**What we need**
A small radio-controlled quadcopter for training. Our field technicians must learn to fly, set up and repair one before they take inspection drones to site. We build and mend our own equipment. It carries no camera.

**Volume:** 30 a year.

**Size and flight**
- 300 mm between opposite motor axes, to match the control settings we teach
- Stored with propellers on in a 400 x 400 x 220 mm locker
- At most 750 g ready to fly
- 5 N of thrust a rotor at full throttle
- At least 6 minutes of hover on one pack

**Field use**
- Dry weather, 0 to 40 °C, full sun, mown grass
- 50 mm clear under everything that hangs from the craft
- Stands on a 15° slope without tipping
- Takes a 60 N landing, about 10 g, without damage
- Pack changed without tools
- Broken landing gear changed on site within 5 minutes, with one screwdriver
- Settings loaded by USB without opening the craft

**Must take these stock items**
- Battery: 11.1 V, 1,500 mAh, 75 x 35 x 28 mm, XT60 plug
- STM32F411 Black Pill module: 53 x 20.8 mm, two rows of 20 pins at 2.54 mm, rows 15.24 mm apart
- Inertial board: 25.4 x 16.4 mm, ten pins
- Barometer board: 12.4 x 15.4 mm, six pins
- Satellite receiver: 20 x 22 x 4.4 mm, with a view of the sky
- Radio receiver: 36 x 22 x 7.5 mm, with two 2.4 GHz whip aerials

**Cost**
- 300 dollars a craft, without the stock items
- Of that, at most 50 dollars for frame and landing gear, including any tooling spread over one year

---

**What the limits ask for**

At 750 g the craft weighs 7.4 N. Four rotors of 5 N give 20 N, or 2.7 times that. The load cases are 5 N up at each motor, 150 mm from the centre, and 60 N through the landing gear, possibly on one side first.

**1. Five-inch propellers, driven directly**

Neighbouring motors stand 212 mm apart. With 127 mm propellers the craft is 212 + 127 = 339 mm square. Seven-inch ones would just fit the locker at 390 mm, but at equal speed and shape torque grows with the fifth power of diameter: (7/5)^5 = 5.4 times.

For 5 N, the ideal power through a 127 mm disc is 5^1.5 / √(2 x 1.225 x 0.0127) = 63 W. At 60% propeller efficiency the shaft needs 106 W. A bought 2205 motor of 2,300 rpm/V takes 12 A x 11.1 V = 133 W, so it must reach 80% efficiency. That leaves little spare, and thrust must be measured.

The motor gives 0.00415 N m/A: 0.050 N m at 12 A, and 0.083 N m at the speed controller's 20 A. The lower of its two 3 x 8 x 4 mm ball bearings carries the thrust. Two propellers turn each way, so that their torques cancel. Clockwise shafts have left-hand threads, so that drag tightens the nut.

**2. Battery below, electronics between two plates**

A pack on top would leave the underside free, but it would cover the control module and crowd the satellite receiver. Below the hub it drops out without disturbing either.

The electronics set the hub's height. From the bottom plate up come 11.2 mm spacers, a 1.6 mm carrier board, 8.5 mm sockets, 2.5 mm headers, the 1.6 mm module and its 3.2 mm USB shell: 28.6 mm. The plates stand 30.2 mm apart. The radio receiver lies under the carrier, 1.5 mm below the solder tails.

**3. Arms as pairs of upright webs**

A flat phenolic arm, 2 mm thick and 34 mm wide, would rise 5 x 85.5³ / (3 x 7,000 x 22.7) = 6.6 mm at full thrust and tilt its rotor by over 6°. Two 2 mm webs on edge have about 2,200 mm⁴ at their outer windows, against 22.7 mm⁴. They are 30.2 mm high at the hub and 20 mm at the motor, where two decks join them into a box that also resists motor torque.

The root moment is 5 x 96.5 = 480 N mm. Tabs in both hub plates take it as a couple 32 mm apart: 15 N an arm, 7.5 N a tab, or 2.3 MPa on a tab's end.

**4. Phenolic laminate for the frame**

Carbon sheet is stiffer, but thrust puts only about 4 MPa on the webs and 11 MPa on the top plate. The 18 frame pieces need roughly 0.1 m² of sheet. If carbon costs 350 dollars/m² and phenolic 60, that is 35 dollars against 6. With 50 dollars for frame and gear together, phenolic wins. It also does not screen the aerials.

All frame pieces are routed from one 2 mm sheet. Slots have their cutter reliefs in the long sides, so that the end faces that carry load stay whole. Tabs are 0.06 mm longer than their slots in the bottom plate and decks, and press in. The top plate has 0.04 mm of play, because it lifts off.

**5. Nylon posts shorter than the webs**

Four 30 mm posts stand between plates held apart by 30.2 mm webs. Tightening the post bolts springs the plates onto the webs, so the arms cannot rattle.

At each motor, four M3 x 30 screws pass a 3 mm packer, two decks and a 20 mm nylon spacer, and enter the base by 3 mm. They are seated and turned a quarter turn more, for about 180 N: 180 / 11.6 mm² = 16 MPa in the nylon.

**6. Tall skids that come off by two screws**

The aerial tubes hang 57 mm below the bottom plate. With the plate 124 mm up, 67 mm stays clear under them, and the craft is 190 mm high. The skids are 133 mm apart and 162 mm long. Even with the centre of mass as high as the top plate, it tips only at atan(66.5 / 158) = 23°.

Legs in one piece with the battery mount would scrap the mount at each breakage. Instead each side has two square tenons in the mount, with a cross screw each. The tenons bear on the bottom plate, so the screws do not carry the landing.

At 60 N a leg takes 15 N. The skid ties the feet of its two legs, so they bend mainly sideways. At the top of the round part that lever is 26 mm: 15 x 26 / 50 mm³ = 8 MPa, or 16 MPa if one side lands first. PETG yields at about 45 MPa.

**7. Printed plastic, no moulds**

Even a simple 3,000-dollar mould would add 100 dollars to each of 30 craft. The mount, receiver tray and satellite receiver case are printed in ASA, which stands sunlight. The gear sides are printed in PETG, flat and solid, so that the layers run along the legs.

**8. One carrier board for power and signals**

The 70 mm FR4 board takes all three stock boards on sockets and shares the battery current among four 20 A speed controllers. Full throttle takes 4 x 12 = 48 A of the XT60's 60 A. A USB Micro-B socket looks out between the right post and a web. The module's own port faces the left post and serves only on the bench.

**9. Leads and aerials**

- Battery leads run from a socket behind the hub over the plate's rear edge to the carrier.
- Controller supply leads lie in slack loops, so the carrier lifts 20 mm for repair.
- Three phase leads run along one web of each arm, held by a tie.
- The two whips run down tubes at right angles to each other, so that one still receives when the other points badly.

**Making**

- Routed phenolic: two hub plates, eight equal webs, eight equal decks.
- Printed: mount, two equal gear sides, tray, receiver support and lid.
- Etched and reflowed: carrier board.
- Bought: motors, propellers, controllers, connectors, spacers, screws, straps, ties and pads.

**Assembly and service**

1. Build each arm on its upturned motor screws, then press it into the bottom plate.
2. Screw the gear sides to the mount; add nuts, battery pad, aerial tubes and straps.
3. Put the mount under the plate and the tray on top, and drive six screws.
4. Tape in the radio receiver and push its whips down their tubes.
5. Solder the controller and battery leads to the carrier before fitting its modules, then lower everything as one harness.
6. Fit the battery socket, screw down the carrier, tie down the controllers, plug in the signals, and solder and tie the phase leads.
7. Add the top plate, receiver case, posts and post bolts, and plug in the satellite receiver.
8. Strap in the pack. Test motor directions and failsafe before fitting propellers.

For service, the mount's screws lie under the top plate, so a straight key reaches them only with that plate off. A gear side needs only its own two screws.

**Check against the brief**

- Motor diagonal: met, 300 mm.
- Locker: met, 339 x 339 x 190 mm.
- Mass: about 610 g, estimated from the parts; to be weighed.
- Thrust: to be tested.
- Hover: to be tested. With 80% of 16.7 Wh and 48% overall efficiency, I expect 9 minutes at 610 g and 6.8 at 750 g.
- Ground clearance: met, 67 mm.
- Slope: met, 23° before tipping.
- 60 N landing: the legs hold by calculation; the printed mount and the bottom plate are to be load-tested.
- Sun and 0 to 40 °C: to be tested.
- Pack without tools: met, two hook-and-loop straps and a plug.
- Gear change in 5 minutes: two screws a side; to be timed.
- USB without opening: met.
- Stock items: met, all have places at the brief's sizes. The satellite receiver sees the sky through a 20 x 20 mm opening in its lid.
- Cost: not costed. Phenolic sheet, repeated pieces and printing without moulds serve it. Before release, quotes and print times must be added up against 50 dollars for frame and gear, and 300 for the craft without its stock items.

**Weak spots**

- Nylon spacers creep; their screws need checking after the first flights. How much of the 180 N remains at 40 °C must be measured before release; if the screws work loose, the spacers must be aluminium.
- Phenolic takes up moisture, which can change the press fits. They must be tried with dry and damp sheet.
- Only 1.1 mm of deck remains beside the web slots' reliefs. The stress that the press fit puts there is still to be worked out; if it is too high, the deck must be wider.
- The motor supply has no fuse; the battery plug is the only switch. The buyer has yet to say whether that suits trainees.
- Motors and boards are open to rain, though the brief asks only for dry weather.

design.py (build123d, millimetres) builds the pieces and their assembly, and ends with product, the parts list, where each made piece names the folder of its shop programs. Its other words: bodies: what moves as one, the first standing still; joins: how the copies of a body hold; joints: a tree, each at 0 in the pose drawn; flexible: thin and springy; cables: drawn only; order: each copy with the way it comes from, and how far; show: about six seconds of the product at work; in_place: wound, tied or threaded where it sits; yearly: how many are made in a year; spec: the ratings, loads, sizes and flows of such a product; drives: what moves each axis; balances: it walks, flies, swims or balances. Part 1 of 2:

FILE: design.py
import math

from build123d import *


UP = (Align.CENTER, Align.CENTER, Align.MIN)
DOWN = (Align.CENTER, Align.CENTER, Align.MAX)
SIDES = (1, -1)
ABOVE, BELOW = (0, 0, 1), (0, 0, -1)

# Layout
ARM_ANGLES = (45, 135, 225, 315)  # rear right, rear left, front left, front right
MOTOR_R = 150
SHEET = 2  # as measured on the batch
LEAD_IN = 0.4
POST_L = 30
PINCH = 0.2  # the webs are this much taller than the posts, so that the post bolts spring the plates onto them
HUB_GAP = POST_L + PINCH
DECK_GAP = 20
BOTTOM_Z = 124
FLOOR_Z = BOTTOM_Z + SHEET
TOP_Z = FLOOR_Z + HUB_GAP
MOTOR_Z = TOP_Z + SHEET
LOWER_DECK_Z = TOP_Z - DECK_GAP - SHEET

# M3 hardware
M3 = 3
M3_HOLE = 3.2
M3_PRINTED_HOLE = 3.4
NUT_AF, NUT_H = 5.5, 2.4
NUT_POCKET_AF, NUT_POCKET_H = 5.8, 2.75
PACKER_D, PACKER_H = 6, 3  # under the motor screws, so that they enter the base 3 mm and no more
SPACER_D = 5
BOARD_SPACER = 11.2
PLUG_SPACER = 5

# Thread-forming screws: thread, length, head, head height, pilot hole, clearance hole
LEG_SCREW = (2.9, 13, 5.5, 2.4, 2.3, 3.2)
LID_SCREW = (2.2, 6.5, 4.2, 1.8, 1.7, 2.5)

# Hub plates
HUB_CORNER_R, HUB_CORNER_W = 64.5, 34
HUB_WAIST = 48.3
RIM_WAIST, RIM_CORNER_R, RIM_CORNER_W = 33.3, 48.5, 12
POST_R = 43
HUB_SPOKE, HUB_WINDOW_REACH, HUB_WINDOW_R = 10, 41, 2
INSIDE_R = 1  # the cutter leaves round corners

# Arm webs: x from the craft's centre, y up from the bottom plate
WEB_IN, WEB_OUT = 44, 136
WEB_Y, WEB_TOE = 15, 2.5  # middle plane at the hub's corner, and its angle to the arm
WEB_RISE = HUB_GAP - DECK_GAP
ARCH_MID, ARCH_END = (90, 7.9), 118.5
WINDOW_TOP = 26
INNER_WINDOW = ((82.5, WINDOW_TOP), (HUB_CORNER_R, WINDOW_TOP), (HUB_CORNER_R, 4.8), (77, 9.1), (89.7, 12.4))
OUTER_WINDOW = ((116.6, 19), (116.6, WINDOW_TOP), (89.5, WINDOW_TOP), (95.5, 13.2), (102, 14), (109, 14.4))
WINDOW_NOSE_R, WINDOW_CHIN_R = 4, 10
HUB_TAB, DECK_TAB = (53.5, 12), (129, 7)  # middle and length
WEB_TABS = ((HUB_TAB, 0, -1), (HUB_TAB, HUB_GAP, 1), (DECK_TAB, HUB_GAP, 1), (DECK_TAB, WEB_RISE, -1))  # size, shoulder, up or down
TAB_GRIP = 0.06  # a tab is pressed in between the square ends of its slot
TOP_PLAY = 0.04  # lengthwise in the top plate, which lifts off for service
SLOT_W = SHEET + 0.04
SLOT_RELIEF_R, ROOT_RELIEF_R = 0.65, INSIDE_R  # in the slots' long sides and the webs' shoulders, clear of the end faces

# Motor decks, about the motor's axis
DECK_R = 18.5
DECK_BACK, DECK_BACK_W = 31, 28
DECK_WINDOW_R, DECK_SPOKE, DECK_APEX_R = 14, 7, 2
DECK_SLOT_END, DECK_SLOT_W = 27, 10
DECK_BORE = 6

# Motor 2205: M3 holes on the 16 x 19 cross, M5 propeller shaft
MOTOR_CROSS = (19, 16)
MOTOR_HOLES = [(s * span / 2 * math.cos(math.radians(a)), s * span / 2 * math.sin(math.radians(a))) for span, a in zip(MOTOR_CROSS, (45, 135)) for s in SIDES]
MOTOR_D = 27.5
BASE_H, BASE_FOOT_D, BASE_FLARE, BASE_WEB, BASE_ARCH = 6.3, 24.5, 4, 5.5, 3
BELL_Z, BELL_TOP, BELL_BORE = 6.6, 14.7, 25.9
CAP_TOP, CAP_D, CAP_T, CAP_SPOKES, CAP_SPOKE_W = 16.8, 24, 1.3, 6, 3.6
SEAT_Z, SEAT_D = 17.5, 10.5
STUD_D, STUD_TOP = 5, 32
STATOR_D, STATOR_H, STATOR_Z, TEETH, TOOTH_W = 22, 5, 8, 12, 1.6
COIL_R, COIL_W, COIL_H = (6.6, 10.1), 3.3, 8.6
MAGNETS, MAGNET_H, MAGNET_W, AIR_GAP = 14, 6, 4.2, 0.2
TUBE_D, TUBE_TOP = 9.6, 14.5
SHAFT_D, BEARING_D, BEARING_H, BEARING_ZS = 3, 8, 4, (1.5, 10.5)  # 693ZZ
CLIP_D, CLIP_GROOVE, CLIP_T = 5, 2.3, 0.6

# Propeller 5030, three blades
PROP_HUB_D, PROP_HUB_H, BLADES = 11, 5.5, 3
PROP_PHASE = 18
HANDS = (-1, 1, -1, 1)
BLADE = (  # radius, leading edge (across, up), trailing edge (across, up), thickness
    (4, (2.8, 4.3), (-2.8, 1.2), 1.8),
    (9, (6, 4.7), (-5, 0.8), 1.6),
    (16, (8.5, 5.2), (-6.2, 0.6), 1.4),
    (26, (9, 5.4), (-5.9, 0.8), 1.3),
    (38, (8.3, 5.3), (-5.5, 1.8), 1.1),
    (50, (6.8, 5.3), (-4.8, 3.2), 0.9),
    (58, (4.9, 5.4), (-4.2, 4.3), 0.8),
    (62, (3.4, 5.6), (-3.6, 4.8), 0.7),
    (63.5, (1.4, 5.5), (-2, 5.1), 0.5),
)
PROP_NUT_AF, PROP_NUT_H, PROP_NUT_CROWN = 8, 4.7, (7.5, 1.5)  # ISO 7040 M5

# Landing gear: a side lies in a leaning plane, u along the skid and v up from it
SKID_D, SKID_X, SKID_HALF = 10, 66.5, 76
LEG_D, LEG_LEAN, LEG_LENGTH = 8, 19.5, 120
SIDE_FLAT = 3.5  # the inner face is flat for the print bed
LEG_BLEND = 35  # the round leg grows into its square tenon where it bends most
TENON_T, TENON_PLAY = LEG_D, 0.2
TENON_U = SKID_HALF - LEG_LENGTH * math.sin(math.radians(LEG_LEAN))
TENON_V = LEG_LENGTH * math.cos(math.radians(LEG_LEAN))
TENON_END = (BOTTOM_Z - SKID_D / 2) / math.cos(math.radians(LEG_LEAN))

# Gear mount and battery case, z down from the bottom plate
FLANGE_T, MOUNT_LAYER = 4, 0.25
FLANGE = ((47, 17), (34, 42.5), (6, 47))  # one quarter of its outline
PAD_SIZE, PAD_R, PAD_H, PAD_RIB = (18, 13.5), 2, 11, 4
LEG_SCREW_DROP = 7.2
PAD_X = SKID_X - TENON_END * math.sin(math.radians(LEG_LEAN)) + PAD_R
BATTERY = (75, 35, 28)
BATTERY_PLAY, BAY_LEAD_IN = 1.5, 2  # all round: packs vary and swell
BATTERY_PAD, BATTERY_PAD_FITTED = (70, 30, 2), 1.4  # the straps draw the pack onto it
CASE_IN, CASE_WALL, CASE_CORNER_R, END_STOP = BATTERY[1] / 2 + BATTERY_PLAY, 2, 5, 3
EAR_AT, MID_EAR_Y, EAR_D = (42, 12.5), 22, 9
GEAR_BOLTS = [(sx * EAR_AT[0], sy * EAR_AT[1]) for sx in SIDES for sy in SIDES]  # these four alone hold the mount
TRAY_BOLTS = [(0, sy * MID_EAR_Y) for sy in SIDES]  # these hold the tray to the bottom plate
BOSS_H, GEAR_NUT_DEPTH, NUT_LEDGE = 17, 10, 1.4
STRAP_X, STRAP_W, STRAP_T, STRAP_CHANNEL, STRAP_SLOT, STRAP_GROOVE = 18, 10, 1.2, 1.5, 2.8, 1
TAIL_W, TAIL_REACH, TAIL_NOTCH = 58, 62, (15, 11)  # carries the battery socket and the aerials behind the bottom plate

AERIAL_AT, AERIAL_SPREAD = (22, 56), 45
AERIAL_D, AERIAL_BORE, AERIAL_L, AERIAL_HOLE, AERIAL_BOSS = 3, 2, 80, 3.3, (7, 14)

# XT60 panel socket and plug
XT60_Y, XT60_SPAN, XT60_PITCH = 56, 25, 7.2
XT60_BOLTS = [(s * XT60_SPAN / 2, XT60_Y) for s in SIDES]
XT60_FLANGE, XT60_BODY, XT60_MOUTH = (32, 11, 3), (15.8, 8.2, 9), (13.6, 6.2, 7)
XT60_Z = BOTTOM_Z - FLANGE_T - PLUG_SPACER
XT60_CUP_D, XT60_CUP_H, XT60_GRIP = 4.2, 3.5, 8
PLUG_GRIP = 0.03  # a plug's nose is this much wider than its socket's mouth

# Receiver tray
TRAY_H = 5
TRAY_WALL, TRAY_PLAY, TRAY_SPINE, TRAY_FORK = 2.5, 0.3, (64, 18), (31, 6.5)
HEAD_BORE, HEAD_DEPTH = 6, 3
RECEIVER, TAPE_T = (36, 22, 7.5), 0.8

# Speed controllers and ties
ESC, ESC_X = (23, 12, 5), 53.3
TIE_W, TIE_T, TIE_HEAD = 2.5, 1, (4.4, 4.4, 3.4)
ESC_TIE_X, TIE_SLOT = 57, (4.5, 2)
LEAD_TIE_X, CHORD_Z = 103, (9.6, 14.4)

# Leads
PHASE_D, SUPPLY_D, BATTERY_LEAD_D, SIGNAL_D, COAX_D = 1.5, 2, 4.4, 0.8, 1.1
BEND = 3  # radius, in diameters
SUPPLY_APART = 9.4
SUPPLY_LOOPS = {  # corners of the slack under the carrier's right half, z up from the bottom plate: plus, minus
    "rear": (((23.5, 30.2, 1.6), (11, 31, 1.6), (11, 17.5, 3.5), (31, 20.7, 5.1)), ((24, 17.3, 1.6), (21.5, 11.5, 6.5), (21.5, 0.5, 6.5), (36.5, 0.5, 6.5), (31.5, 13, 6.4))),
    "front": (((20, -26.7, 1.6), (14.5, -20.5, 6.5), (14.5, -12, 8.5), (32.5, -12, 6.5), (21.5, -27, 6)), ((23.3, -16.6, 1.6), (7, -16.6, 1.6), (7, -29, 3))),
}
RISER_X, RISER_Y, RISER_Z, ARCH_Z = 37.5, 20, 134, 149  # where signal leads pass the carrier's edge, and turn down to their plugs
COAX_X, COAX_Z = 15.5, 132.5

# Carrier board
CARRIER, PCB_T, CARRIER_CORNER_R = 70, 1.6, 8
CARRIER_NOTCH, CARRIER_NOTCH_R = (6.5, 21), 3
CARRIER_PITCH = 55
CARRIER_BOLTS = [(sx * CARRIER_PITCH / 2, sy * CARRIER_PITCH / 2) for sx in SIDES for sy in SIDES]
CARRIER_Z = FLOOR_Z + BOARD_SPACER
CARRIER_TOP = CARRIER_Z + PCB_T
ESC_PADS = (((31, 20.7), (31, 14.7)), ((-31, 20.7), (-31, 14.7)), ((-20.5, -29), (-7, -29)), ((20.5, -29), (7, -29)))  # plus, minus
BATTERY_PADS = ((11.4, 30.2), (-8.2, 30.2))  # plus, minus
ESC_PAD_HOLE, BATTERY_PAD_HOLE = 1.8, 3.2
ESC_SOCKETS = ((31, 7.5), (-31, -14.2), (-31, -20.2), (31, -19.3))  # on top, along the side edges
RADIO_SOCKET, GPS_SOCKET = (31, -2.5), (-19.3, 29.3)
USB_PORT_Y, USB_PORT_OUT = -10.8, 0.7  # the set-up port looks out between the right post and a web
USB_TVS, USB_TVS_CAP = (26.6, -10.15), 2.6  # the port's TVS array, and how far behind it its capacitor lies
MICRO_B, MICRO_B_MOUTH, MICRO_B_TONGUE = (5, 7.5, 2.45), (6.9, 1.85, 0.75), (3.5, 5, 0.6)  # USB Micro-B
SH_PITCH, SH_DEPTH, SH_H, SH_MOUTH_Z, SH_PLUG_OUT = 1, 4.25, 2.9, 1.65, 2  # JST SH

# Modules on 2.54 mm headers
PITCH, PIN, PIN_GRIP, PIN_HOLE, PIN_LONG, PIN_SHORT = 2.54, 0.64, 0.03, 1, 5.8, 1.2
SOCKET_W, SOCKET_H, SOCKET_TAIL, HEADER_H = 2.5, 8.5, 3, 2.5
PILL, PILL_X, PILL_ROWS, PILL_PINS = (53, 20.8), -1, 15.24, 20
PILL_Z = CARRIER_TOP + SOCKET_H + HEADER_H
BREAKOUT_Z = CARRIER_TOP + BOARD_SPACER
IMU, IMU_AT, IMU_ROW, IMU_PINS, IMU_HOLES = (25.4, 16.4), (11.4, 19.9), -6.5, 10, ((-10.2, 5.5), (10.2, 5.5))
BARO, BARO_AT, BARO_ROW, BARO_PINS, BARO_HOLES = (12.4, 15.4), (-9.2, 23.5), -4.2, 6, ((3.5, -4.2), (3.5, 4.2))
BREAKOUT_BOLTS = [(IMU_AT[0] + x, IMU_AT[1] + y) for x, y in IMU_HOLES] + [(BARO_AT[0] + BARO_HOLES[0][0], BARO_AT[1] + BARO_HOLES[0][1])]
HEADER_ROWS = [  # middle, angle, pins
    ((PILL_X, PILL_ROWS / 2), 0, PILL_PINS),
    ((PILL_X, -PILL_ROWS / 2), 0, PILL_PINS),
    ((IMU_AT[0], IMU_AT[1] + IMU_ROW), 0, IMU_PINS),
    ((BARO_AT[0] + BARO_ROW, BARO_AT[1]), 90, BARO_PINS),
]
# Chips are (x, y, length, width, height, angle), bright parts (x, y, length, width, height)
PILL_HEADERS = [((0, s * PILL_ROWS / 2), 0, PILL_PINS) for s in SIDES]
PILL_CHIPS = [(-0.5, 0, 7, 7, 0.9, 45), (-16.5, 3, 1.6, 2.9, 1.1, 0), (25, 0, 2.5, 4 * PITCH, 2.5, 0)]
PILL_CANS = [(9.8, 2.3, 2.5, 3.2, 0.8), (9.8, -2, 1.5, 3.2, 0.8), (-10.6, 2.9, 3.2, 4.2, 1.6), (-10.6, -2.9, 3.2, 4.2, 1.6), (15.5, -2, 3.2, 4.2, 1.6),
             (13.5, 3.5, 0.8, 1.6, 0.6), (15.5, 3.5, 0.8, 1.6, 0.6), (17.5, 3.5, 0.8, 1.6, 0.6), *[(22, (k - 1.5) * PITCH, 3.5, 1.2, 1.2) for k in range(4)]]
USB_C, USB_X = (7.3, 8.9, 3.2), -23.6
IMU_HEADER = [((0, IMU_ROW), 0, IMU_PINS)]
IMU_CHIPS = [(-8.5, -1.5, 2.9, 1.6, 1.1, 0)]
IMU_CANS = [(0, 0, 3, 3, 1), *[(x, y, 0.8, 1.6, 0.6) for x in (-5.4, -3.6, 3.6, 5.4) for y in (-1.6, 1.4)]]
IMU_TANTALUM, IMU_TANTALUM_Y = (3.2, 1.8, 1.6), 5
BARO_HEADER = [((BARO_ROW, 0), 90, BARO_PINS)]
BARO_CANS = [(3, 0.6, 2.5, 2, 1), *[(-1, y, 1.6, 0.8, 0.5) for y in (-5, -3, -1, 1, 3, 5)]]

# Satellite receiver case, z up from the top plate
GPS_X, GPS_CASE, GPS_TOP, GPS_WINDOW, GPS_EDGE_R = -24.7, 28, 11, 20, 1
GPS_SKIRT_Z, GPS_FLOOR_Z, GPS_WALL, GPS_PLAY = 1.5, 3.2, 1.4, 0.2
GPS_FOOT_END, GPS_KEY_DROP, GPS_LUG_D, GPS_LUG_ROOT = 3.7, 2.8, 8, 24
GPS_HOOK, GPS_HOOK_TIP, GPS_HOOK_L = 0.9, 0.4, 16
GPS_SCREW_X, GPS_BOSS_D, GPS_BOSS_TOP, GPS_HEAD_Z = -12.4, 4.8, 9, 1.9
GPS_BOARD, GPS_SHIELD, GPS_PATCH = (20, 22, 1), (18, 18, 1.4), (19.4, 19.4, 2)
GPS_FOAM, GPS_FOAM_FITTED = (16, 16, 1), 0.7
GPS_MODULE_Z = GPS_FLOOR_Z + GPS_FOAM_FITTED
GPS_LEAD_X, GPS_LEAD_W = 5.4, 7
GPS_HOOD_D, GPS_HOOD_OUT = 6.5, 2.6


def turned(angle, x, y):
    c, s = math.cos(math.radians(angle)), math.sin(math.radians(angle))
    return x * c - y * s, x * s + y * c


def web_place(side, x):
    """A point of a web's middle plane, in the arm's plan."""
    return Pos(HUB_CORNER_R, side * WEB_Y) * Rot(0, 0, -side * WEB_TOE) * Pos(x - HUB_CORNER_R, 0)


def side_plane(side):
    """The leaning plane of a gear side; its normal points outward."""
    lean = math.radians(LEG_LEAN)
    return Plane((side * SKID_X, 0, SKID_D / 2), x_dir=(0, side, 0), z_dir=(side * math.cos(lean), 0, math.sin(lean)))


def hub_shape(corner_r, corner_w, waist):
    """Four straight corners joined by concave sides."""
    with BuildSketch() as shape:
        with BuildLine():
            for a in ARM_ANGLES:
                Line(turned(a, corner_r, -corner_w / 2), turned(a, corner_r, corner_w / 2))
                ThreePointArc(turned(a, corner_r, corner_w / 2), turned(a + 45, waist, 0), turned(a + 90, corner_r, -corner_w / 2))
        make_face()
    return shape.sketch


def tab_slot(length):
    """Its reliefs lie in the long sides, so that both ends stay whole."""
    with BuildSketch() as slot:
        Rectangle(length, SLOT_W)
        with GridLocations(length - 2 * SLOT_RELIEF_R, SLOT_W, 2, 2):
            Circle(SLOT_RELIEF_R)
    return slot.sketch


def hub_blank(slot_length):
    """What both hub plates share: outline, web slots and post holes."""
    outline, slot = hub_shape(HUB_CORNER_R, HUB_CORNER_W, HUB_WAIST), tab_slot(slot_length)
    with BuildSketch() as blank:
        add(outline)
        with Locations(*[Rot(0, 0, a) * web_place(s, HUB_TAB[0]) for a in ARM_ANGLES for s in SIDES]):
            add(slot, mode=Mode.SUBTRACT)
        with PolarLocations(POST_R, 4):
            Circle(M3_HOLE / 2, mode=Mode.SUBTRACT)
    return blank.sketch


def make_top_plate():
    blank, opening = hub_blank(HUB_TAB[1] + TOP_PLAY), hub_shape(RIM_CORNER_R, RIM_CORNER_W, RIM_WAIST)
    with BuildPart() as plate:
        extrude(blank, SHEET, dir=(0, 0, 1))
        with BuildSketch() as window:
            add(opening)
            fillet(window.vertices(), INSIDE_R)
        extrude(amount=SHEET, mode=Mode.SUBTRACT)
    return plate.part


def make_bottom_plate():
    blank, near, far = hub_blank(HUB_TAB[1] - TAB_GRIP), HUB_SPOKE / 2, HUB_WINDOW_REACH - HUB_SPOKE / 2
    with BuildPart() as plate:
        extrude(blank, SHEET, dir=(0, 0, 1))
        with BuildSketch() as windows:
            with PolarLocations(0, 4):
                Polygon((near, near), (far, near), (near, far), align=None)
            fillet(windows.vertices(), HUB_WINDOW_R)
            with Locations(*[Rot(0, 0, a) * Pos(ESC_TIE_X, s * (ESC[1] + TIE_T) / 2) for a in ARM_ANGLES for s in SIDES]):
                SlotOverall(*TIE_SLOT)
        extrude(amount=SHEET, mode=Mode.SUBTRACT)
        with Locations(*GEAR_BOLTS, *TRAY_BOLTS, *CARRIER_BOLTS):
            Hole(M3_HOLE / 2)
    return plate.part


def make_arm_web():
    with BuildPart() as web:
        with BuildSketch():
            with BuildLine():
                Polyline((ARCH_END, WEB_RISE), (WEB_OUT, WEB_RISE), (WEB_OUT, HUB_GAP), (WEB_IN, HUB_GAP), (WEB_IN, 0), (HUB_CORNER_R, 0))
                ThreePointArc((HUB_CORNER_R, 0), ARCH_MID, (ARCH_END, WEB_RISE))
            make_face()
            for (x, length), y, way in WEB_TABS:
                with BuildSketch(mode=Mode.PRIVATE) as tab:
                    with Locations((x, y + way * SHEET / 2)):
                        Rectangle(length, SHEET)
                    chamfer(tab.vertices().group_by(Axis.Y)[-1 if way > 0 else 0], LEAD_IN)
                add(tab.sketch)
                with Locations(*[(x + s * (length / 2 + ROOT_RELIEF_R), y) for s in SIDES]):
                    Circle(ROOT_RELIEF_R, mode=Mode.SUBTRACT)
        extrude(amount=SHEET)
        tips = [web.faces().sort_by_distance((x, y + way * SHEET, SHEET / 2))[0] for (x, _), y, way in WEB_TABS]
        chamfer([edge for tip in tips for edge in tip.edges().filter_by(Axis.X)], LEAD_IN)
        with BuildSketch() as inner:
            with BuildLine():
                Polyline(INNER_WINDOW[-1], *INNER_WINDOW[:3])
                ThreePointArc(*INNER_WINDOW[2:])
            make_face()
            fillet(inner.vertices(), INSIDE_R)
        extrude(amount=SHEET, mode=Mode.SUBTRACT)
        with BuildSketch() as outer:
            with BuildLine():
                Polyline(OUTER_WINDOW[-1], *OUTER_WINDOW[:4])
                ThreePointArc(*OUTER_WINDOW[3:])
            make_face()
            for corner, radius in zip((*OUTER_WINDOW[:4], OUTER_WINDOW[-1]), (WINDOW_NOSE_R, WINDOW_NOSE_R, INSIDE_R, INSIDE_R, WINDOW_CHIN_R)):
                fillet(outer.vertices().sort_by_distance(corner)[0], radius)
        extrude(amount=SHEET, mode=Mode.SUBTRACT)
    return web.part


def spoke_gap(spoke, reach):
    """The quarter about +x that is left between two diagonal spokes."""
    apex = spoke / math.sqrt(2)
    with BuildSketch() as gap:
        Polygon((apex, 0), (apex + reach, -reach), (apex + reach, reach), align=None)
    return gap.sketch


def make_motor_deck():
    slot, gap = tab_slot(DECK_TAB[1] - TAB_GRIP), spoke_gap(DECK_SPOKE, DECK_BACK)
    flank = math.degrees(math.atan2(DECK_BACK_W / 2, -DECK_BACK) - math.acos(DECK_R / math.hypot(DECK_BACK, DECK_BACK_W / 2)))
    with BuildSketch() as sector:
        add(gap)
        Circle(DECK_WINDOW_R, mode=Mode.INTERSECT)
        fillet(sector.vertices().sort_by(Axis.X)[1:], INSIDE_R)
        fillet(sector.vertices().sort_by(Axis.X)[0], DECK_APEX_R)
    with BuildSketch() as lead_slot:
        add(gap, rotation=180)
        Rectangle(2 * DECK_SLOT_END, DECK_SLOT_W, mode=Mode.INTERSECT)
        fillet(lead_slot.vertices().group_by(Axis.X)[0], INSIDE_R)
        fillet(lead_slot.vertices().sort_by(Axis.X)[-3:], DECK_APEX_R)
    with BuildPart() as deck:
        with BuildSketch():
            with BuildLine():
                ThreePointArc(turned(-flank, DECK_R, 0), (DECK_R, 0), turned(flank, DECK_R, 0))
                Polyline(turned(flank, DECK_R, 0), (-DECK_BACK, DECK_BACK_W / 2), (-DECK_BACK, -DECK_BACK_W / 2), turned(-flank, DECK_R, 0))
            make_face()
            for angle in (-90, 0, 90):
                add(sector.sketch, rotation=angle, mode=Mode.SUBTRACT)
            add(lead_slot.sketch, mode=Mode.SUBTRACT)
            with Locations(*[Pos(-MOTOR_R, 0) * web_place(s, DECK_TAB[0]) for s in SIDES]):
                add(slot, mode=Mode.SUBTRACT)
        extrude(amount=SHEET)
        Hole(DECK_BORE / 2)
        with Locations(*MOTOR_HOLES):
            Hole(M3_HOLE / 2)
    return deck.part


def mortise_section():
    """A mortise seen along the skid. Its outer face has no play: the leg screw draws the tenon home."""
    with BuildSketch(Plane.YZ) as section:
        with Locations((TENON_V - LEG_D, -SIDE_FLAT - 2 * TENON_PLAY)):
            Rectangle(TENON_END - TENON_V + LEG_D + TENON_T, TENON_T + 2 * TENON_PLAY, align=Align.MIN)
    return section.sketch


def leg_section():
    """Round and of full depth; toward the print bed two flanks at 45 degrees run out to a narrow flat."""
    touch, flat = LEG_D / 2 * math.sqrt(0.5), LEG_D / 2 * math.tan(math.radians(22.5))
    flanks = Wire.make_polygon([(-touch, -touch), (-flat, -LEG_D / 2), (flat, -LEG_D / 2), (touch, -touch)], close=False)
    arcs = [Edge.make_circle(LEG_D / 2, start_angle=angle - 45, end_angle=angle + 45) for angle in (0, 90, 180)]  # one for each face of the tenon
    return Face(Wire([*flanks.edges(), *arcs]))


def make_gear_side():
    tenon_start, middle, section = TENON_V - LEG_D / 4, LEG_D / 2 - SIDE_FLAT, leg_section()
    with BuildSketch() as tenon:
        Rectangle(LEG_D, TENON_T)
        chamfer(tenon.vertices().group_by(Axis.Y)[0], 2 * LEAD_IN)
    under_plate = side_plane(1).location.inverse() * Pos(0, 0, BOTTOM_Z)
    with BuildPart() as side:
        with BuildSketch():
            SlotCenterToCenter(2 * SKID_HALF, SKID_D)
            split(bisect_by=Plane.XZ)
        revolve(axis=Axis.X)
        split(bisect_by=Plane.XY.offset(-SIDE_FLAT))
        for s in SIDES:
            way = Vector(s * (TENON_U - SKID_HALF), TENON_V, 0)
            foot = Plane((s * SKID_HALF, 0, middle), x_dir=Vector(ABOVE).cross(way), z_dir=way)
            extrude(foot * section, LEG_LENGTH - LEG_BLEND, dir=way)
            root = Plane((s * TENON_U, tenon_start, middle), x_dir=(-1, 0, 0), z_dir=(0, 1, 0)) * tenon.sketch
            loft([foot.offset(LEG_LENGTH - LEG_BLEND) * section, root], ruled=True)
            extrude(root, TENON_END + TENON_T - tenon_start, dir=(0, 1, 0))
        split(bisect_by=Plane(under_plate), keep=Keep.BOTTOM)  # the tenons bear on the bottom plate
        chamfer([edge for face in side.faces().filter_by(Plane(under_plate)) for edge in face.edges()], LEAD_IN)
        with Locations(*[under_plate * Pos(PAD_X, s * TENON_U, -LEG_SCREW_DROP) * Rot(0, 90, 0) for s in SIDES]):
            Cylinder(LEG_SCREW[4] / 2, PAD_SIZE[0], mode=Mode.SUBTRACT)
    return side.part


def nut_slot():
    """Room for a nut that slides in along x, flat first; its ledges slope so that they print without support."""
    with BuildPart() as slot:
        for flats, z in ((NUT_POCKET_AF, 0), (NUT_POCKET_AF, -NUT_POCKET_H), (M3_PRINTED_HOLE, -NUT_POCKET_H - NUT_LEDGE), (M3_PRINTED_HOLE, GEAR_NUT_DEPTH - BOSS_H)):
            with BuildSketch(Plane.XY.offset(z)):
                RegularPolygon(flats / 2, 6, major_radius=False, rotation=30)
                Rectangle(EAR_D / 2, flats / math.cos(math.radians(30)), align=(Align.MIN, Align.CENTER))
        loft(ruled=True)
    return slot.part


def nut_pocket():
    """Open above, so that the mount comes off and leaves the nut on its bolt; the floor is bridged in two layers, to print without support."""
    with BuildPart() as pocket:
        with BuildSketch():
            RegularPolygon(NUT_POCKET_AF / 2, 6, major_radius=False)
        extrude(amount=-NUT_POCKET_H)
        Box(M3_PRINTED_HOLE, NUT_POCKET_AF, NUT_POCKET_H + MOUNT_LAYER, align=DOWN)
        Box(M3_PRINTED_HOLE, M3_PRINTED_HOLE, NUT_POCKET_H + 2 * MOUNT_LAYER, align=DOWN)
    return pocket.part


def aerial_place(side):
    """The mouth of an aerial's socket, from the bottom plate's underside; the aerial runs down its -z."""
    return Pos(side * AERIAL_AT[0], AERIAL_AT[1]) * Rot(0, -side * AERIAL_SPREAD, 0)


def make_gear_mount():
    half_l, depth = BATTERY[0] / 2 + BATTERY_PLAY, FLANGE_T + BATTERY[2]
    right = [*[(x, -y) for x, y in FLANGE[::-1]], *FLANGE]
    mortise, slot, pocket = mortise_section(), nut_slot(), nut_pocket()
    with BuildPart() as mount:
        with BuildSketch() as flange:
            Polygon(*right, *[(-x, -y) for x, y in right], align=None)
            Rectangle(TAIL_W, TAIL_REACH, align=(Align.CENTER, Align.MIN))
            with Locations((0, TAIL_REACH)):  # the battery leads slip out to the rear
                Rectangle(*TAIL_NOTCH, align=(Align.CENTER, Align.MAX), mode=Mode.SUBTRACT)
            fillet(flange.vertices(), 1.5 * PAD_R)
        extrude(amount=-FLANGE_T)
        with BuildSketch():  # pads round the mortises and the tips of the carrier's screws, and ribs against the legs' splay
            with GridLocations(2 * PAD_X, 2 * TENON_U, 2, 2):
                RectangleRounded(*PAD_SIZE, PAD_R)
            with GridLocations(0, 2 * TENON_U - PAD_SIZE[1] + PAD_RIB, 1, 2):
                Rectangle(2 * PAD_X, PAD_RIB)
            with Locations(*CARRIER_BOLTS):
                Circle(EAR_D / 2)
        extrude(amount=-PAD_H)
        with Locations(*[aerial_place(s) for s in SIDES]):
            Cylinder(AERIAL_BOSS[0] / 2, AERIAL_BOSS[1], align=DOWN)
        split(bisect_by=Plane.XY, keep=Keep.BOTTOM)
        for s in SIDES:  # battery case walls
            with BuildSketch(Plane.XZ.offset(s * (CASE_IN + CASE_WALL / 2))) as wall:
                Rectangle(2 * (half_l + CASE_WALL), depth, align=(Align.CENTER, Align.MAX))
                fillet(wall.vertices().group_by(Axis.Y)[0], CASE_CORNER_R)
            extrude(amount=CASE_WALL / 2, both=True)
        with BuildSketch():  # end stops and bolt bosses
            Rectangle(2 * (half_l + END_STOP), 2 * (CASE_IN + CASE_WALL))
            with Locations(*GEAR_BOLTS, *TRAY_BOLTS):
                Circle(EAR_D / 2)
            Rectangle(2 * half_l, 2 * CASE_IN, mode=Mode.SUBTRACT)
        extrude(amount=-BOSS_H)
        with BuildSketch(Plane.XZ):  # lead-in for the pack at the end stops
            with Locations((0, -BOSS_H)):
                Trapezoid(2 * (half_l + BAY_LEAD_IN), BAY_LEAD_IN, 45, align=(Align.CENTER, Align.MIN))
        extrude(amount=CASE_IN, both=True, mode=Mode.SUBTRACT)
        with BuildSketch(Plane.YZ):  # and at the walls
            with Locations((0, -depth)):
                Trapezoid(2 * CASE_IN + CASE_WALL, 2 * BAY_LEAD_IN, 65, align=(Align.CENTER, Align.MIN))
        extrude(amount=half_l + CASE_WALL, both=True, mode=Mode.SUBTRACT)
        for s in SIDES:
            for u in (TENON_U, -TENON_U):
                extrude(Pos(0, 0, -BOTTOM_Z) * side_plane(s).location * Pos(u, 0) * mortise, LEG_D / 2 + TENON_PLAY, both=True, mode=Mode.SUBTRACT)
        with Locations(*[Pos(sx * PAD_X, sy * TENON_U, -LEG_SCREW_DROP) * Rot(0, 90, 0) for sx in SIDES for sy in SIDES]):
            Cylinder(LEG_SCREW[5] / 2, PAD_SIZE[0], mode=Mode.SUBTRACT)
        with Locations(*[Pos(x, y, -GEAR_NUT_DEPTH) * Rot(0, 0, 180 * (x > 0)) for x, y in GEAR_BOLTS]):
            add(slot, mode=Mode.SUBTRACT)
        with PolarLocations(POST_R, 4):
            add(pocket, rotation=(0, 0, 90), mode=Mode.SUBTRACT)
        with Locations(*TRAY_BOLTS, *CARRIER_BOLTS, *XT60_BOLTS):
            add(pocket, mode=Mode.SUBTRACT)
        with BuildSketch():
            with PolarLocations(POST_R, 4):
                Circle(M3_PRINTED_HOLE / 2)
        extrude(amount=-2 * FLANGE_T, mode=Mode.SUBTRACT)
        with BuildSketch():
            with Locations(*GEAR_BOLTS, *TRAY_BOLTS, *CARRIER_BOLTS, *XT60_BOLTS):
                Circle(M3_PRINTED_HOLE / 2)
        extrude(amount=-BOSS_H, mode=Mode.SUBTRACT)
        with Locations(*[aerial_place(s) for s in SIDES]):
            Cylinder(AERIAL_HOLE / 2, 2 * AERIAL_BOSS[1], mode=Mode.SUBTRACT)
        with GridLocations(2 * STRAP_X, 0, 2, 1):  # strap channels, and slots that run on as grooves in the walls
            Box(STRAP_W + 1, 2 * CASE_IN, STRAP_CHANNEL, align=DOWN, mode=Mode.SUBTRACT)
        with GridLocations(2 * STRAP_X, 2 * (CASE_IN + STRAP_GROOVE) - STRAP_SLOT, 2, 2):
            Box(STRAP_W + 1, STRAP_SLOT, depth, align=DOWN, mode=Mode.SUBTRACT)
    return mount.part


def make_receiver_tray():
    room = (RECEIVER[0] + 2 * TRAY_PLAY, RECEIVER[1] + 2 * TRAY_PLAY)
    with BuildPart() as tray:
        with BuildSketch():
            RectangleRounded(room[0] + 2 * TRAY_WALL, room[1] + 2 * TRAY_WALL, TRAY_WALL + INSIDE_R)
            RectangleRounded(*TRAY_SPINE, TRAY_WALL)
            SlotCenterToCenter(2 * MID_EAR_Y, EAR_D, rotation=90)
            for sx in SIDES:
                for sy in SIDES:
                    ear, root = Vector(sx * EAR_AT[0], sy * EAR_AT[1]), Vector(sx * TRAY_FORK[0], sy * TRAY_FORK[1])
                    SlotCenterPoint((ear + root) / 2, ear, EAR_D)
            RectangleRounded(*room, INSIDE_R, mode=Mode.SUBTRACT)
        extrude(amount=TRAY_H)
        chamfer(tray.faces().sort_by(Axis.Z)[-1].inner_wires().edges(), LEAD_IN)
        with Locations(*[(x, y, TRAY_H) for x, y in GEAR_BOLTS + TRAY_BOLTS]):
            CounterBoreHole(M3_PRINTED_HOLE / 2, HEAD_BORE / 2, HEAD_DEPTH)
    return tray.part


def gps_hook(edge):
    """The wedge under the case's free end, seen from the front, with its upright side at x = edge."""
    with BuildSketch(Plane.XZ) as wedge:
        Polygon((edge - GPS_HOOK, GPS_SKIRT_Z), (edge, GPS_SKIRT_Z), (edge, GPS_SKIRT_Z + GPS_HOOK_TIP + GPS_HOOK), (edge - GPS_HOOK, GPS_SKIRT_Z + GPS_HOOK_TIP), align=None)
    return wedge.sketch


def make_gps_support():
    floor = GPS_CASE - 2 * (GPS_WALL + GPS_PLAY)
    post, opening = -POST_R - GPS_X, hub_shape(RIM_CORNER_R - GPS_PLAY, RIM_CORNER_W, RIM_WAIST - GPS_PLAY)
    hook, slope = gps_hook(floor / 2), GPS_SKIRT_Z + GPS_KEY_DROP
    with BuildPart() as support:
        with BuildSketch(Plane.XY.offset(GPS_SKIRT_Z)):
            RectangleRounded(floor, floor, GPS_EDGE_R)
        extrude(amount=GPS_FLOOR_Z - GPS_SKIRT_Z)
        extrude(hook, GPS_HOOK_L / 2 + 2 * GPS_PLAY, both=True, mode=Mode.SUBTRACT)
        with BuildSketch() as foot:
            with Locations((GPS_FOOT_END, 0)):
                Rectangle(GPS_CASE / 2 + GPS_FOOT_END, GPS_CASE, align=(Align.MAX, Align.CENTER))
        extrude(amount=GPS_FLOOR_Z)
        with BuildSketch():  # the lug under the post bolt
            Polygon((post, -GPS_LUG_D / 2), (-GPS_CASE / 2, -GPS_LUG_ROOT / 2), (-GPS_CASE / 2, GPS_LUG_ROOT / 2), (post, GPS_LUG_D / 2), align=None)
            with Locations((post, 0)):
                Circle(GPS_LUG_D / 2)
        extrude(amount=GPS_FLOOR_Z)
        with BuildSketch():  # the key lies against the top plate's inner edge
            add(foot.sketch)
            with Locations((-GPS_X, 0)):
                add(opening, mode=Mode.INTERSECT)
        extrude(amount=-GPS_KEY_DROP)
        with BuildSketch(Plane.XZ):  # the foot slopes up to the lid's skirt
            Polygon((GPS_FOOT_END - slope, -GPS_KEY_DROP), (GPS_FOOT_END, -GPS_KEY_DROP), (GPS_FOOT_END, GPS_SKIRT_Z), align=None)
        extrude(amount=GPS_CASE / 2, both=True, mode=Mode.SUBTRACT)
        with Locations((post, 0)):
            Hole(M3_PRINTED_HOLE / 2)
        with Locations(Pos(GPS_SCREW_X, 0) * Rot(180, 0, 0)):
            CounterBoreHole(LID_SCREW[5] / 2, LID_SCREW[2] / 2 + GPS_PLAY, GPS_HEAD_Z)
    return support.part


def make_gps_lid():
    """It hooks under the support's free end, and one screw holds the other end down."""
    inside, ledge = GPS_CASE - 2 * GPS_WALL, GPS_MODULE_Z + GPS_SHIELD[2] + GPS_BOARD[2]
    hook, bulge = gps_hook(inside / 2), GPS_BOSS_D / 2 - GPS_SCREW_X - GPS_CASE / 2
    with BuildPart() as lid:
        with BuildSketch(Plane.XY.offset(GPS_SKIRT_Z)):
            RectangleRounded(GPS_CASE, GPS_CASE, 1.5 * GPS_EDGE_R)
            with Locations((GPS_LEAD_X, GPS_CASE / 2 + GPS_HOOD_OUT - GPS_HOOD_D / 2)):  # hood over the lead
                Circle(GPS_HOOD_D / 2)
        extrude(amount=GPS_TOP - GPS_SKIRT_Z)
        fillet(lid.edges().group_by(Axis.Z)[-1], GPS_EDGE_R)
        with Locations((GPS_SCREW_X, 0, GPS_BOSS_TOP)):  # the screw's boss runs out in the wall
            Cylinder(GPS_BOSS_D / 2, GPS_BOSS_TOP - GPS_FLOOR_Z, align=DOWN)
            Cone(GPS_BOSS_D / 2, GPS_BOSS_D / 2 - bulge - GPS_PLAY, bulge + GPS_PLAY, align=UP)
        Box(GPS_WINDOW, GPS_WINDOW, GPS_TOP, align=UP, mode=Mode.SUBTRACT)
        Box(GPS_BOARD[0] + 2 * GPS_PLAY, GPS_BOARD[1] + 2 * GPS_PLAY, ledge, align=UP, mode=Mode.SUBTRACT)
        Box(inside, inside, GPS_FLOOR_Z, align=UP, mode=Mode.SUBTRACT)
        with Locations((GPS_FOOT_END + GPS_PLAY, 0)):  # it sits on the support's foot
            Box(GPS_CASE, 2 * GPS_CASE, GPS_FLOOR_Z, align=(Align.MAX, Align.CENTER, Align.MIN), mode=Mode.SUBTRACT)
        with Locations((GPS_LEAD_X, GPS_CASE / 2)):  # way out for the lead
            Box(GPS_LEAD_W, GPS_CASE - GPS_WINDOW, GPS_MODULE_Z + GPS_SHIELD[2], align=UP, mode=Mode.SUBTRACT)
        extrude(hook, GPS_HOOK_L / 2, both=True)
        with Locations((GPS_SCREW_X, 0, GPS_HEAD_Z)):
            Cylinder(LID_SCREW[4] / 2, LID_SCREW[1] + 1, align=UP, mode=Mode.SUBTRACT)
    return lid.part


def pin_places(middle, angle, count):
    return [tuple(m + d for m, d in zip(middle, turned(angle, (k - (count - 1) / 2) * PITCH, 0))) for k in range(count)]


def make_carrier_board():
    with BuildPart() as board:
        with BuildSketch():
            RectangleRounded(CARRIER, CARRIER, CARRIER_CORNER_R)
            with Locations((-CARRIER / 2, 0)):
                RectangleRounded(2 * CARRIER_NOTCH[0], CARRIER_NOTCH[1], CARRIER_NOTCH_R, mode=Mode.SUBTRACT)
        extrude(amount=PCB_T)
        with Locations(*CARRIER_BOLTS, *BREAKOUT_BOLTS):
            Hole(M3_HOLE / 2)
        with Locations(*[p for row in HEADER_ROWS for p in pin_places(*row)]):
            Hole(PIN_HOLE / 2)
        with Locations(*[p for pair in ESC_PADS for p in pair]):
            Hole(ESC_PAD_HOLE / 2)
        with Locations(*BATTERY_PADS):
            Hole(BATTERY_PAD_HOLE / 2)
    return board.part


# Bought: motor


def make_motor_base():
    gap = spoke_gap(DECK_SPOKE - 1, MOTOR_D)
    with BuildPart() as base:
        with BuildSketch(Plane.XZ):
            Polygon((0, 0), (BASE_FOOT_D / 2, 0), (MOTOR_D / 2, BASE_FLARE), (MOTOR_D / 2, BASE_H), (BELL_BORE / 2, BASE_H), (BELL_BORE / 2, BASE_WEB),
                    (TUBE_D / 2, BASE_WEB), (TUBE_D / 2, TUBE_TOP), (0, TUBE_TOP), align=None)
        revolve(axis=Axis.Z)
        with BuildSketch() as gaps:
            with PolarLocations(0, 4):
                add(gap)
            Circle(TUBE_D / 2 + 1.5, mode=Mode.SUBTRACT)
        extrude(amount=BASE_ARCH, mode=Mode.SUBTRACT)  # arches between the four feet
        with BuildSketch():
            add(gaps.sketch)
            Circle(BASE_FOOT_D / 2 - 0.5, mode=Mode.INTERSECT)
        extrude(amount=BASE_WEB, mode=Mode.SUBTRACT)
        Hole(BEARING_D / 2 - 0.7)
        Cylinder(BEARING_D / 2, BEARING_ZS[0] + BEARING_H, align=UP, mode=Mode.SUBTRACT)
        with Locations((0, 0, BEARING_ZS[1])):
            Cylinder(BEARING_D / 2, BEARING_H, align=UP, mode=Mode.SUBTRACT)
        with Locations(*MOTOR_HOLES):
            Hole(M3 / 2)
    return base.part


def make_motor_stator():
    with BuildPart() as stator:
        with BuildSketch(Plane.XY.offset(STATOR_Z)):
            Circle(STATOR_D / 2)
            Circle(STATOR_D / 2 - 0.7, mode=Mode.SUBTRACT)
            with PolarLocations(STATOR_D / 2, TEETH, 180 / TEETH):
                Rectangle(3, 1.2, mode=Mode.SUBTRACT)
            with PolarLocations(0, TEETH):
                Rectangle(STATOR_D / 2 - 0.3, TOOTH_W, align=(Align.MIN, Align.CENTER))
            Circle(COIL_R[0] - 0.4)
            Circle(TUBE_D / 2, mode=Mode.SUBTRACT)
        extrude(amount=STATOR_H)
    return stator.part


def make_motor_windings():
    with BuildPart() as windings:
        for k in range(TEETH):
            with BuildSketch(Plane(Rot(0, 0, k * 360 / TEETH) * Pos(COIL_R[0], 0, STATOR_Z + STATOR_H / 2) * Plane.YZ.location)):
                RectangleRounded(COIL_W, COIL_H, 1.4)
                Rectangle(TOOTH_W, STATOR_H, mode=Mode.SUBTRACT)
            extrude(amount=COIL_R[1] - COIL_R[0])
    return windings.part


def make_ring(bore, outside, height):
    with BuildPart() as ring:
        Cylinder(outside / 2, height, align=UP)
        Hole(bore / 2)
    return ring.part


def make_motor_bell():
    with BuildPart() as bell:
        with BuildSketch(Plane.XZ):
            Polygon((BELL_BORE / 2, BELL_Z), (MOTOR_D / 2, BELL_Z), (MOTOR_D / 2, BELL_TOP), (CAP_D / 2, CAP_TOP), (SHAFT_D / 2, CAP_TOP),
                    (SHAFT_D / 2, TUBE_TOP), (CLIP_D / 2 - 0.3, TUBE_TOP), (CLIP_D / 2 - 0.3, CAP_TOP - CAP_T), (CAP_D / 2 - 0.5, CAP_TOP - CAP_T),
                    (BELL_BORE / 2, BELL_TOP - 0.7), align=None)
        revolve(axis=Axis.Z)
        with BuildSketch(Plane.XY.offset(BELL_TOP - 1)) as vents:
            Circle(BELL_BORE / 2 - 0.3)
            Circle(SEAT_D / 2 + 2, mode=Mode.SUBTRACT)
            with PolarLocations(0, CAP_SPOKES):
                Rectangle(MOTOR_D, CAP_SPOKE_W, align=(Align.MIN, Align.CENTER), mode=Mode.SUBTRACT)
            fillet(vents.vertices(), 0.8)
        extrude(amount=SEAT_Z - BELL_TOP + 1, mode=Mode.SUBTRACT)
    return bell.part


def make_motor_magnets():
    with BuildPart() as magnets:
        with BuildSketch(Plane.XY.offset(STATOR_Z + (STATOR_H - MAGNET_H) / 2)):
            with PolarLocations(BELL_BORE / 2, MAGNETS):
                Rectangle(MAGNET_W, MAGNET_W)
            Circle(BELL_BORE / 2, mode=Mode.INTERSECT)
            Circle(STATOR_D / 2 + AIR_GAP, mode=Mode.SUBTRACT)
        extrude(amount=MAGNET_H)
    return magnets.part


def make_motor_shaft():
    with BuildPart() as shaft:
        with Locations((0, 0, 0.3)):
            Cylinder(SHAFT_D / 2, SEAT_Z, align=UP)
        with Locations((0, 0, SEAT_Z)):
            Cylinder(SEAT_D / 2, SEAT_Z - CAP_TOP, align=DOWN)  # the propeller's seat
            Cylinder(STUD_D / 2, STUD_TOP - SEAT_Z, align=UP)
        chamfer(shaft.edges().group_by(Axis.Z)[-1], 0.4)
        with BuildSketch(Plane.XY.offset(BEARING_ZS[0])):
            Circle(SHAFT_D)
            Circle(CLIP_GROOVE / 2, mode=Mode.SUBTRACT)
        extrude(amount=-CLIP_T, mode=Mode.SUBTRACT)
    return shaft.part


def make_motor_clip():
    with BuildPart() as clip:
        Cylinder(CLIP_D / 2, CLIP_T, align=UP)
        Hole(CLIP_GROOVE / 2)
        Box(CLIP_D, 0.8 * CLIP_GROOVE, CLIP_T, align=(Align.MIN, Align.CENTER, Align.MIN), mode=Mode.SUBTRACT)
    return clip.part


# Bought: propellers


def aerofoil(radius, lead, trail, thickness):
    """A cambered section of an anticlockwise blade that lies along x."""
    nose, tail = Vector(radius, *lead), Vector(radius, *trail)
    up = Vector(1, 0, 0).cross(nose - tail).normalized()
    at = lambda chord, rise: nose + (tail - nose) * chord + up * rise * thickness
    back = Edge.make_spline([at(0, 0), at(0.08, 0.42), at(0.35, 0.8), at(0.7, 0.62), at(1, 0.15)], parameters=[0, 0.12, 0.38, 0.7, 1])
    face = Edge.make_spline([at(1, -0.15), at(0.7, -0.1), at(0.35, -0.2), at(0.08, -0.25), at(0, 0)], parameters=[0, 0.3, 0.62, 0.88, 1])
    return Face(Wire([back, Edge.make_line(at(1, 0.15), at(1, -0.15)), face]))


def make_propeller(hand):
    with BuildPart() as blade:
        loft([aerofoil(*row) for row in BLADE])
        if hand < 0:
            mirror(about=Plane.XZ, mode=Mode.REPLACE)
    with BuildPart() as propeller:
        Cylinder(PROP_HUB_D / 2, PROP_HUB_H, align=UP)
        with PolarLocations(0, BLADES):
            add(blade.part)
        Hole(STUD_D / 2 + 0.025)
    return propeller.part


# Bought: electronics


def make_pin_socket(count):
    with BuildPart() as socket:
        Box(count * PITCH, SOCKET_W, SOCKET_H, align=UP)
        with BuildSketch(Plane.XY.offset(SOCKET_H)):
            with GridLocations(PITCH, 0, count, 1):
                Rectangle(PIN - PIN_GRIP, PIN - PIN_GRIP)
        extrude(amount=-PIN_LONG - 0.5, mode=Mode.SUBTRACT)
        with GridLocations(PITCH, 0, count, 1):
            Box(PIN, PIN, SOCKET_TAIL, align=DOWN)
    return socket.part

def module_board(size, rows, holes, chips):
    """A module's board with the bars of its headers and its moulded chips."""
    with BuildPart() as module:
        with BuildSketch():
            RectangleRounded(*size, 1)
        extrude(amount=PCB_T)
        for middle, angle, count in rows:
            with Locations(Pos(*middle) * Rot(0, 0, angle)):
                Box(count * PITCH, SOCKET_W - 0.1, HEADER_H, align=DOWN)
        for x, y, length, width, height, angle in chips:
            with Locations(Pos(x, y, PCB_T) * Rot(0, 0, angle)):
                Box(length, width, height, align=UP)
        with BuildSketch():
            with Locations(*[p for row in rows for p in pin_places(*row)]):
                Rectangle(PIN, PIN)
            for hole in holes:
                with Locations(hole):
                    Circle(M3_HOLE / 2)
        extrude(amount=HEADER_H, both=True, mode=Mode.SUBTRACT)
    return module.part


def module_metal(rows, cans):
    """A module's pins with their solder, and its bright parts."""
    pins = [p for row in rows for p in pin_places(*row)]
    with BuildPart() as metal:
        with Locations(*[(x, y, PCB_T + PIN_SHORT) for x, y in pins]):
            Box(PIN, PIN, PIN_SHORT + PCB_T + HEADER_H + PIN_LONG, align=DOWN)
        with Locations(*[(x, y, PCB_T) for x, y in pins]):
            Cone(0.8, 0.5, 0.5, align=UP)
        for x, y, length, width, height in cans:
            with Locations((x, y, PCB_T)):
                Box(length, width, height, align=UP)
    return metal.part


def make_black_pill():
    return module_board(PILL, PILL_HEADERS, (), PILL_CHIPS)


def make_black_pill_pins():
    pins = module_metal(PILL_HEADERS, PILL_CANS)
    with BuildPart() as metal:
        add(pins)
        with BuildSketch(Plane((USB_X, 0, PCB_T + USB_C[2] / 2), x_dir=(0, 1, 0), z_dir=(1, 0, 0))):  # USB-C shell
            RectangleRounded(USB_C[1], USB_C[2], 1.3)
            RectangleRounded(USB_C[1] - 0.6, USB_C[2] - 0.6, 1, mode=Mode.SUBTRACT)
        extrude(amount=USB_C[0] / 2, both=True)
    return metal.part


def make_block(size, corner):
    """A sleeved or cased unit standing on z = 0."""
    with BuildPart() as block:
        Box(*size, align=UP)
        fillet(block.edges(), corner)
    return block.part


def make_aerial():
    """A capped guide tube; the receiver's whip is pushed down it, and pulls out again."""
    with BuildPart() as aerial:
        Cylinder(AERIAL_D / 2, AERIAL_L, align=DOWN)
        fillet(aerial.edges().group_by(Axis.Z)[0], AERIAL_D / 3)
        Cylinder(AERIAL_BORE / 2, AERIAL_L - 1, align=DOWN, mode=Mode.SUBTRACT)
    return aerial.part


def make_usb_socket():
    """USB Micro-B receptacle, its mouth at x = 0 looking along +x."""
    with BuildPart() as socket:
        Box(*MICRO_B, align=(Align.MAX, Align.CENTER, Align.MIN))
        with BuildSketch(Plane((0, 0, MICRO_B[2] / 2), x_dir=(0, 1, 0), z_dir=(1, 0, 0))) as mouth:
            Rectangle(*MICRO_B_MOUTH[:2])
            chamfer(mouth.vertices().group_by(Axis.Y)[0], MICRO_B_MOUTH[2])
            with Locations((0, MICRO_B_TONGUE[2] / 2)):
                Rectangle(*MICRO_B_TONGUE[1:], mode=Mode.SUBTRACT)
        extrude(amount=-MICRO_B_TONGUE[0], mode=Mode.SUBTRACT)
    return socket.part


def make_gps_module():
    with BuildPart() as module:
        z = 0
        for size in (GPS_SHIELD, GPS_BOARD, GPS_PATCH):
            with Locations((0, 0, z)):
                Box(*size, align=UP)
            z += size[2]
    return module.part


def make_sh_socket(ways):
    """JST SH header: its mouth points to +x, and lies off centre to key the plug."""
    with BuildPart() as socket:
        Box(SH_DEPTH, ways * SH_PITCH + 2, SH_H, align=UP)
        with Locations((1, 0, SH_MOUTH_Z)):
            Box(SH_DEPTH, ways * SH_PITCH + 1, SH_H - 1.2, mode=Mode.SUBTRACT)
    return socket.part


def make_sh_plug(ways):
    with BuildPart() as plug:
        with Locations((SH_DEPTH / 2, 0, SH_MOUTH_Z)):
            Box(SH_DEPTH - 1, ways * SH_PITCH + 1 + PLUG_GRIP, SH_H - 1.2, align=(Align.MAX, Align.CENTER, Align.CENTER))
            Box(SH_PLUG_OUT, ways * SH_PITCH + 2, SH_H - 0.8, align=(Align.MIN, Align.CENTER, Align.CENTER))
    return plug.part


def xt60_section(length, width):
    """The XT60 outline, keyed by two chamfers."""
    with BuildSketch() as section:
        Rectangle(length, width)
        chamfer(section.vertices().group_by(Axis.X)[0], width / 3.5)
    return section.sketch


def make_xt60_socket():
    body, mouth = xt60_section(*XT60_BODY[:2]), xt60_section(*XT60_MOUTH[:2])
    with BuildPart() as socket:
        with BuildSketch():
            SlotOverall(*XT60_FLANGE[:2])
        extrude(amount=-XT60_FLANGE[2])
        extrude(body, XT60_BODY[2], dir=(0, 0, -1))
        extrude(Pos(0, 0, -XT60_BODY[2]) * mouth, XT60_MOUTH[2], dir=(0, 0, 1), mode=Mode.SUBTRACT)
        with GridLocations(XT60_PITCH, 0, 2, 1):
            Cylinder(XT60_CUP_D / 2, XT60_CUP_H, align=UP)
        with GridLocations(XT60_SPAN, 0, 2, 1):
            Hole(M3_HOLE / 2)
    return socket.part


def make_xt60_plug():
    body, nose = xt60_section(*XT60_BODY[:2]), xt60_section(XT60_MOUTH[0], XT60_MOUTH[1] + PLUG_GRIP)
    with BuildPart() as plug:
        extrude(body, XT60_GRIP, dir=(0, 0, -1))
        extrude(nose, XT60_MOUTH[2], dir=(0, 0, 1))
    return plug.part


# Bought: fasteners


def make_socket_screw(length):
    with BuildPart() as screw:
        Cylinder(5.5 / 2, M3, align=UP)
        Cylinder(M3 / 2, length, align=DOWN)
        chamfer(screw.edges().group_by(Axis.Z)[0] + screw.edges().group_by(Axis.Z)[-1], 0.3)
        with BuildSketch(Plane.XY.offset(M3)):
            RegularPolygon(2.5 / 2, 6, major_radius=False)
        extrude(amount=-1.65, mode=Mode.SUBTRACT)
    return screw.part


def make_button_screw(length):
    with BuildPart() as screw:
        with BuildSketch(Plane.XZ):
            with BuildLine():
                Polyline((1.3, 1.65), (0, 1.65), (0, -length), (1.15, -length), (M3 / 2, 0.35 - length), (M3 / 2, 0), (2.85, 0), (2.85, 0.25))
                RadiusArc((2.85, 0.25), (1.3, 1.65), -3)
            make_face()
        revolve(axis=Axis.Z)
        with BuildSketch(Plane.XY.offset(1.65)):
            RegularPolygon(1, 6, major_radius=False)
        extrude(amount=-1, mode=Mode.SUBTRACT)
    return screw.part


def make_tapping_screw(thread, length, head, height):
    with BuildPart() as screw:
        Cylinder(head / 2, height, align=UP)
        fillet(screw.edges().group_by(Axis.Z)[-1], 0.4 * height)
        with BuildSketch(Plane.XZ):
            Polygon((0, 0), (0, -length), (0.1 * thread, -length), (thread / 2, 0.8 * thread - length), (thread / 2, 0), align=None)
        revolve(axis=Axis.Z)
        with BuildSketch(Plane.XY.offset(height)):  # cross recess
            with PolarLocations(0, 2, angular_range=180):
                Rectangle(0.55 * head, 0.12 * head)
        extrude(amount=-0.6 * height, mode=Mode.SUBTRACT)
    return screw.part


def make_nut(thread, flats, height):
    with BuildPart() as nut:
        with BuildSketch():
            RegularPolygon(flats / 2, 6, major_radius=False)
        extrude(amount=height)
        with BuildSketch(Plane.XZ):
            Polygon((thread / 2, 0), (0.49 * flats, 0), (0.6 * flats, 0.07 * flats), (0.6 * flats, height - 0.07 * flats), (0.49 * flats, height), (thread / 2, height), align=None)
        revolve(axis=Axis.Z, mode=Mode.INTERSECT)
    return nut.part


def make_lock_nut():
    body = make_nut(STUD_D, PROP_NUT_AF, PROP_NUT_H)
    with BuildPart() as nut:
        add(body)
        with Locations((0, 0, PROP_NUT_H)):  # the crown holds the nylon ring
            Cylinder(PROP_NUT_CROWN[0] / 2, PROP_NUT_CROWN[1], align=UP)
        fillet(nut.edges().group_by(Axis.Z)[-1], PROP_NUT_CROWN[1] / 2)
        Hole(STUD_D / 2)
    return nut.part


def make_band(across, high, width, thickness, head=None):
    """A strap or tie closed round a rectangle that stands on z = 0; a tie has its head at (y, z)."""
    with BuildPart() as band:
        if head:
            with Locations((0, *head)):
                Box(*TIE_HEAD)
        with BuildSketch(Plane.YZ):
            with Locations((0, high / 2)):
                RectangleRounded(across + 2 * thickness, high + 2 * thickness, thickness)
        extrude(amount=width / 2, both=True)
        Box(2 * width, across, high, align=UP, mode=Mode.SUBTRACT)
    return band.part


# Places
ARMS = [Rot(0, 0, a) for a in ARM_ANGLES]
MOTORS = [arm * Pos(MOTOR_R, 0, MOTOR_Z) for arm in ARMS]
LEAD_SIDES = (-1, 1, 1, -1)  # the web along which each motor's leads run
FLIP = Rot(180, 0, 0)
POSTS = [turned(a, POST_R, 0) for a in (0, 90, 270, 180)]  # the last one carries the satellite receiver
BATTERY_Z = BOTTOM_Z - FLANGE_T - BATTERY_PAD_FITTED - BATTERY[2]
RECEIVER_Z = FLOOR_Z + TAPE_T
*ESC_PORTS, RADIO_PORT, GPS_PORT = [Pos(x + SH_H / 2, y, CARRIER_TOP + SH_DEPTH / 2) * Rot(0, -90, 0) for x, y in (*ESC_SOCKETS, RADIO_SOCKET, GPS_SOCKET)]
AERIALS = [Pos(0, 0, BOTTOM_Z) * aerial_place(s) for s in SIDES]
LEAD_TIE = (SHEET + PHASE_D, CHORD_Z[1] - CHORD_Z[0])

if __name__ == "__main__":
    web, deck, gear_side = make_arm_web(), make_motor_deck(), make_gear_side()
    base, stator, windings, bell, magnets, shaft, clip = make_motor_base(), make_motor_stator(), make_motor_windings(), make_motor_bell(), make_motor_magnets(), make_motor_shaft(), make_motor_clip()
    outer_ring, inner_ring = make_ring(CLIP_D - 0.3, BEARING_D, BEARING_H), make_ring(SHAFT_D, CLIP_D - 0.5, BEARING_H)
    clockwise, anticlockwise = make_propeller(-1), make_propeller(1)
    deck_spacer, post, board_spacer, plug_spacer = (make_ring(M3_HOLE, SPACER_D, h) for h in (DECK_GAP, POST_L, BOARD_SPACER, PLUG_SPACER))
    motor_screw, gear_screw = make_socket_screw(30), make_socket_screw(20)
    post_screw, case_screw, board_screw, plug_screw = (make_button_screw(length) for length in (38, 40, 20, 12))
    leg_screw = make_tapping_screw(*LEG_SCREW[:4])
    nut, prop_nut, packer = make_nut(M3, NUT_AF, NUT_H), make_lock_nut(), make_ring(M3_HOLE, PACKER_D, PACKER_H)
    aerial, esc, long_socket, esc_socket, esc_plug = make_aerial(), make_block(ESC, 1), make_pin_socket(PILL_PINS), make_sh_socket(2), make_sh_plug(2)
    strap = make_band(BATTERY[1], BOTTOM_Z - STRAP_CHANNEL - BATTERY_Z, STRAP_W, STRAP_T)
    esc_tie = make_band(ESC[1], ESC[2] + SHEET, TIE_W, TIE_T, (ESC[1] / 2 + TIE_HEAD[1] / 2, SHEET + ESC[2] - 1))
    lead_tie = make_band(*LEAD_TIE, TIE_W, TIE_T, (LEAD_TIE[0] / 2 + TIE_HEAD[1] / 2, TIE_HEAD[2] / 2))
    hubs = [motor * Rot(0, 0, PROP_PHASE) for motor in MOTORS]
    motor_bolts = [motor * Pos(x, y, LOWER_DECK_Z - MOTOR_Z) for motor in MOTORS for x, y in MOTOR_HOLES]
    rows = [Pos(*middle, CARRIER_TOP) * Rot(0, 0, angle) for middle, angle, _ in HEADER_ROWS]
    assembly = Compound(children=[
        Pos(0, 0, BOTTOM_Z) * make_bottom_plate(),  # Bottom plate-1
        Pos(0, 0, TOP_Z) * make_top_plate(),  # Top plate-1
        *[arm * web_place(s, 0) * Pos(0, SHEET / 2, FLOOR_Z) * Rot(90, 0, 0) * web for arm in ARMS for s in SIDES],  # Arm web
        *[arm * Pos(MOTOR_R, 0, z) * deck for arm in ARMS for z in (LOWER_DECK_Z, TOP_Z)],  # Motor deck
        Pos(0, 0, BOTTOM_Z) * make_gear_mount(),  # Gear mount-1
        *[side_plane(s).location * gear_side for s in SIDES],  # Gear side
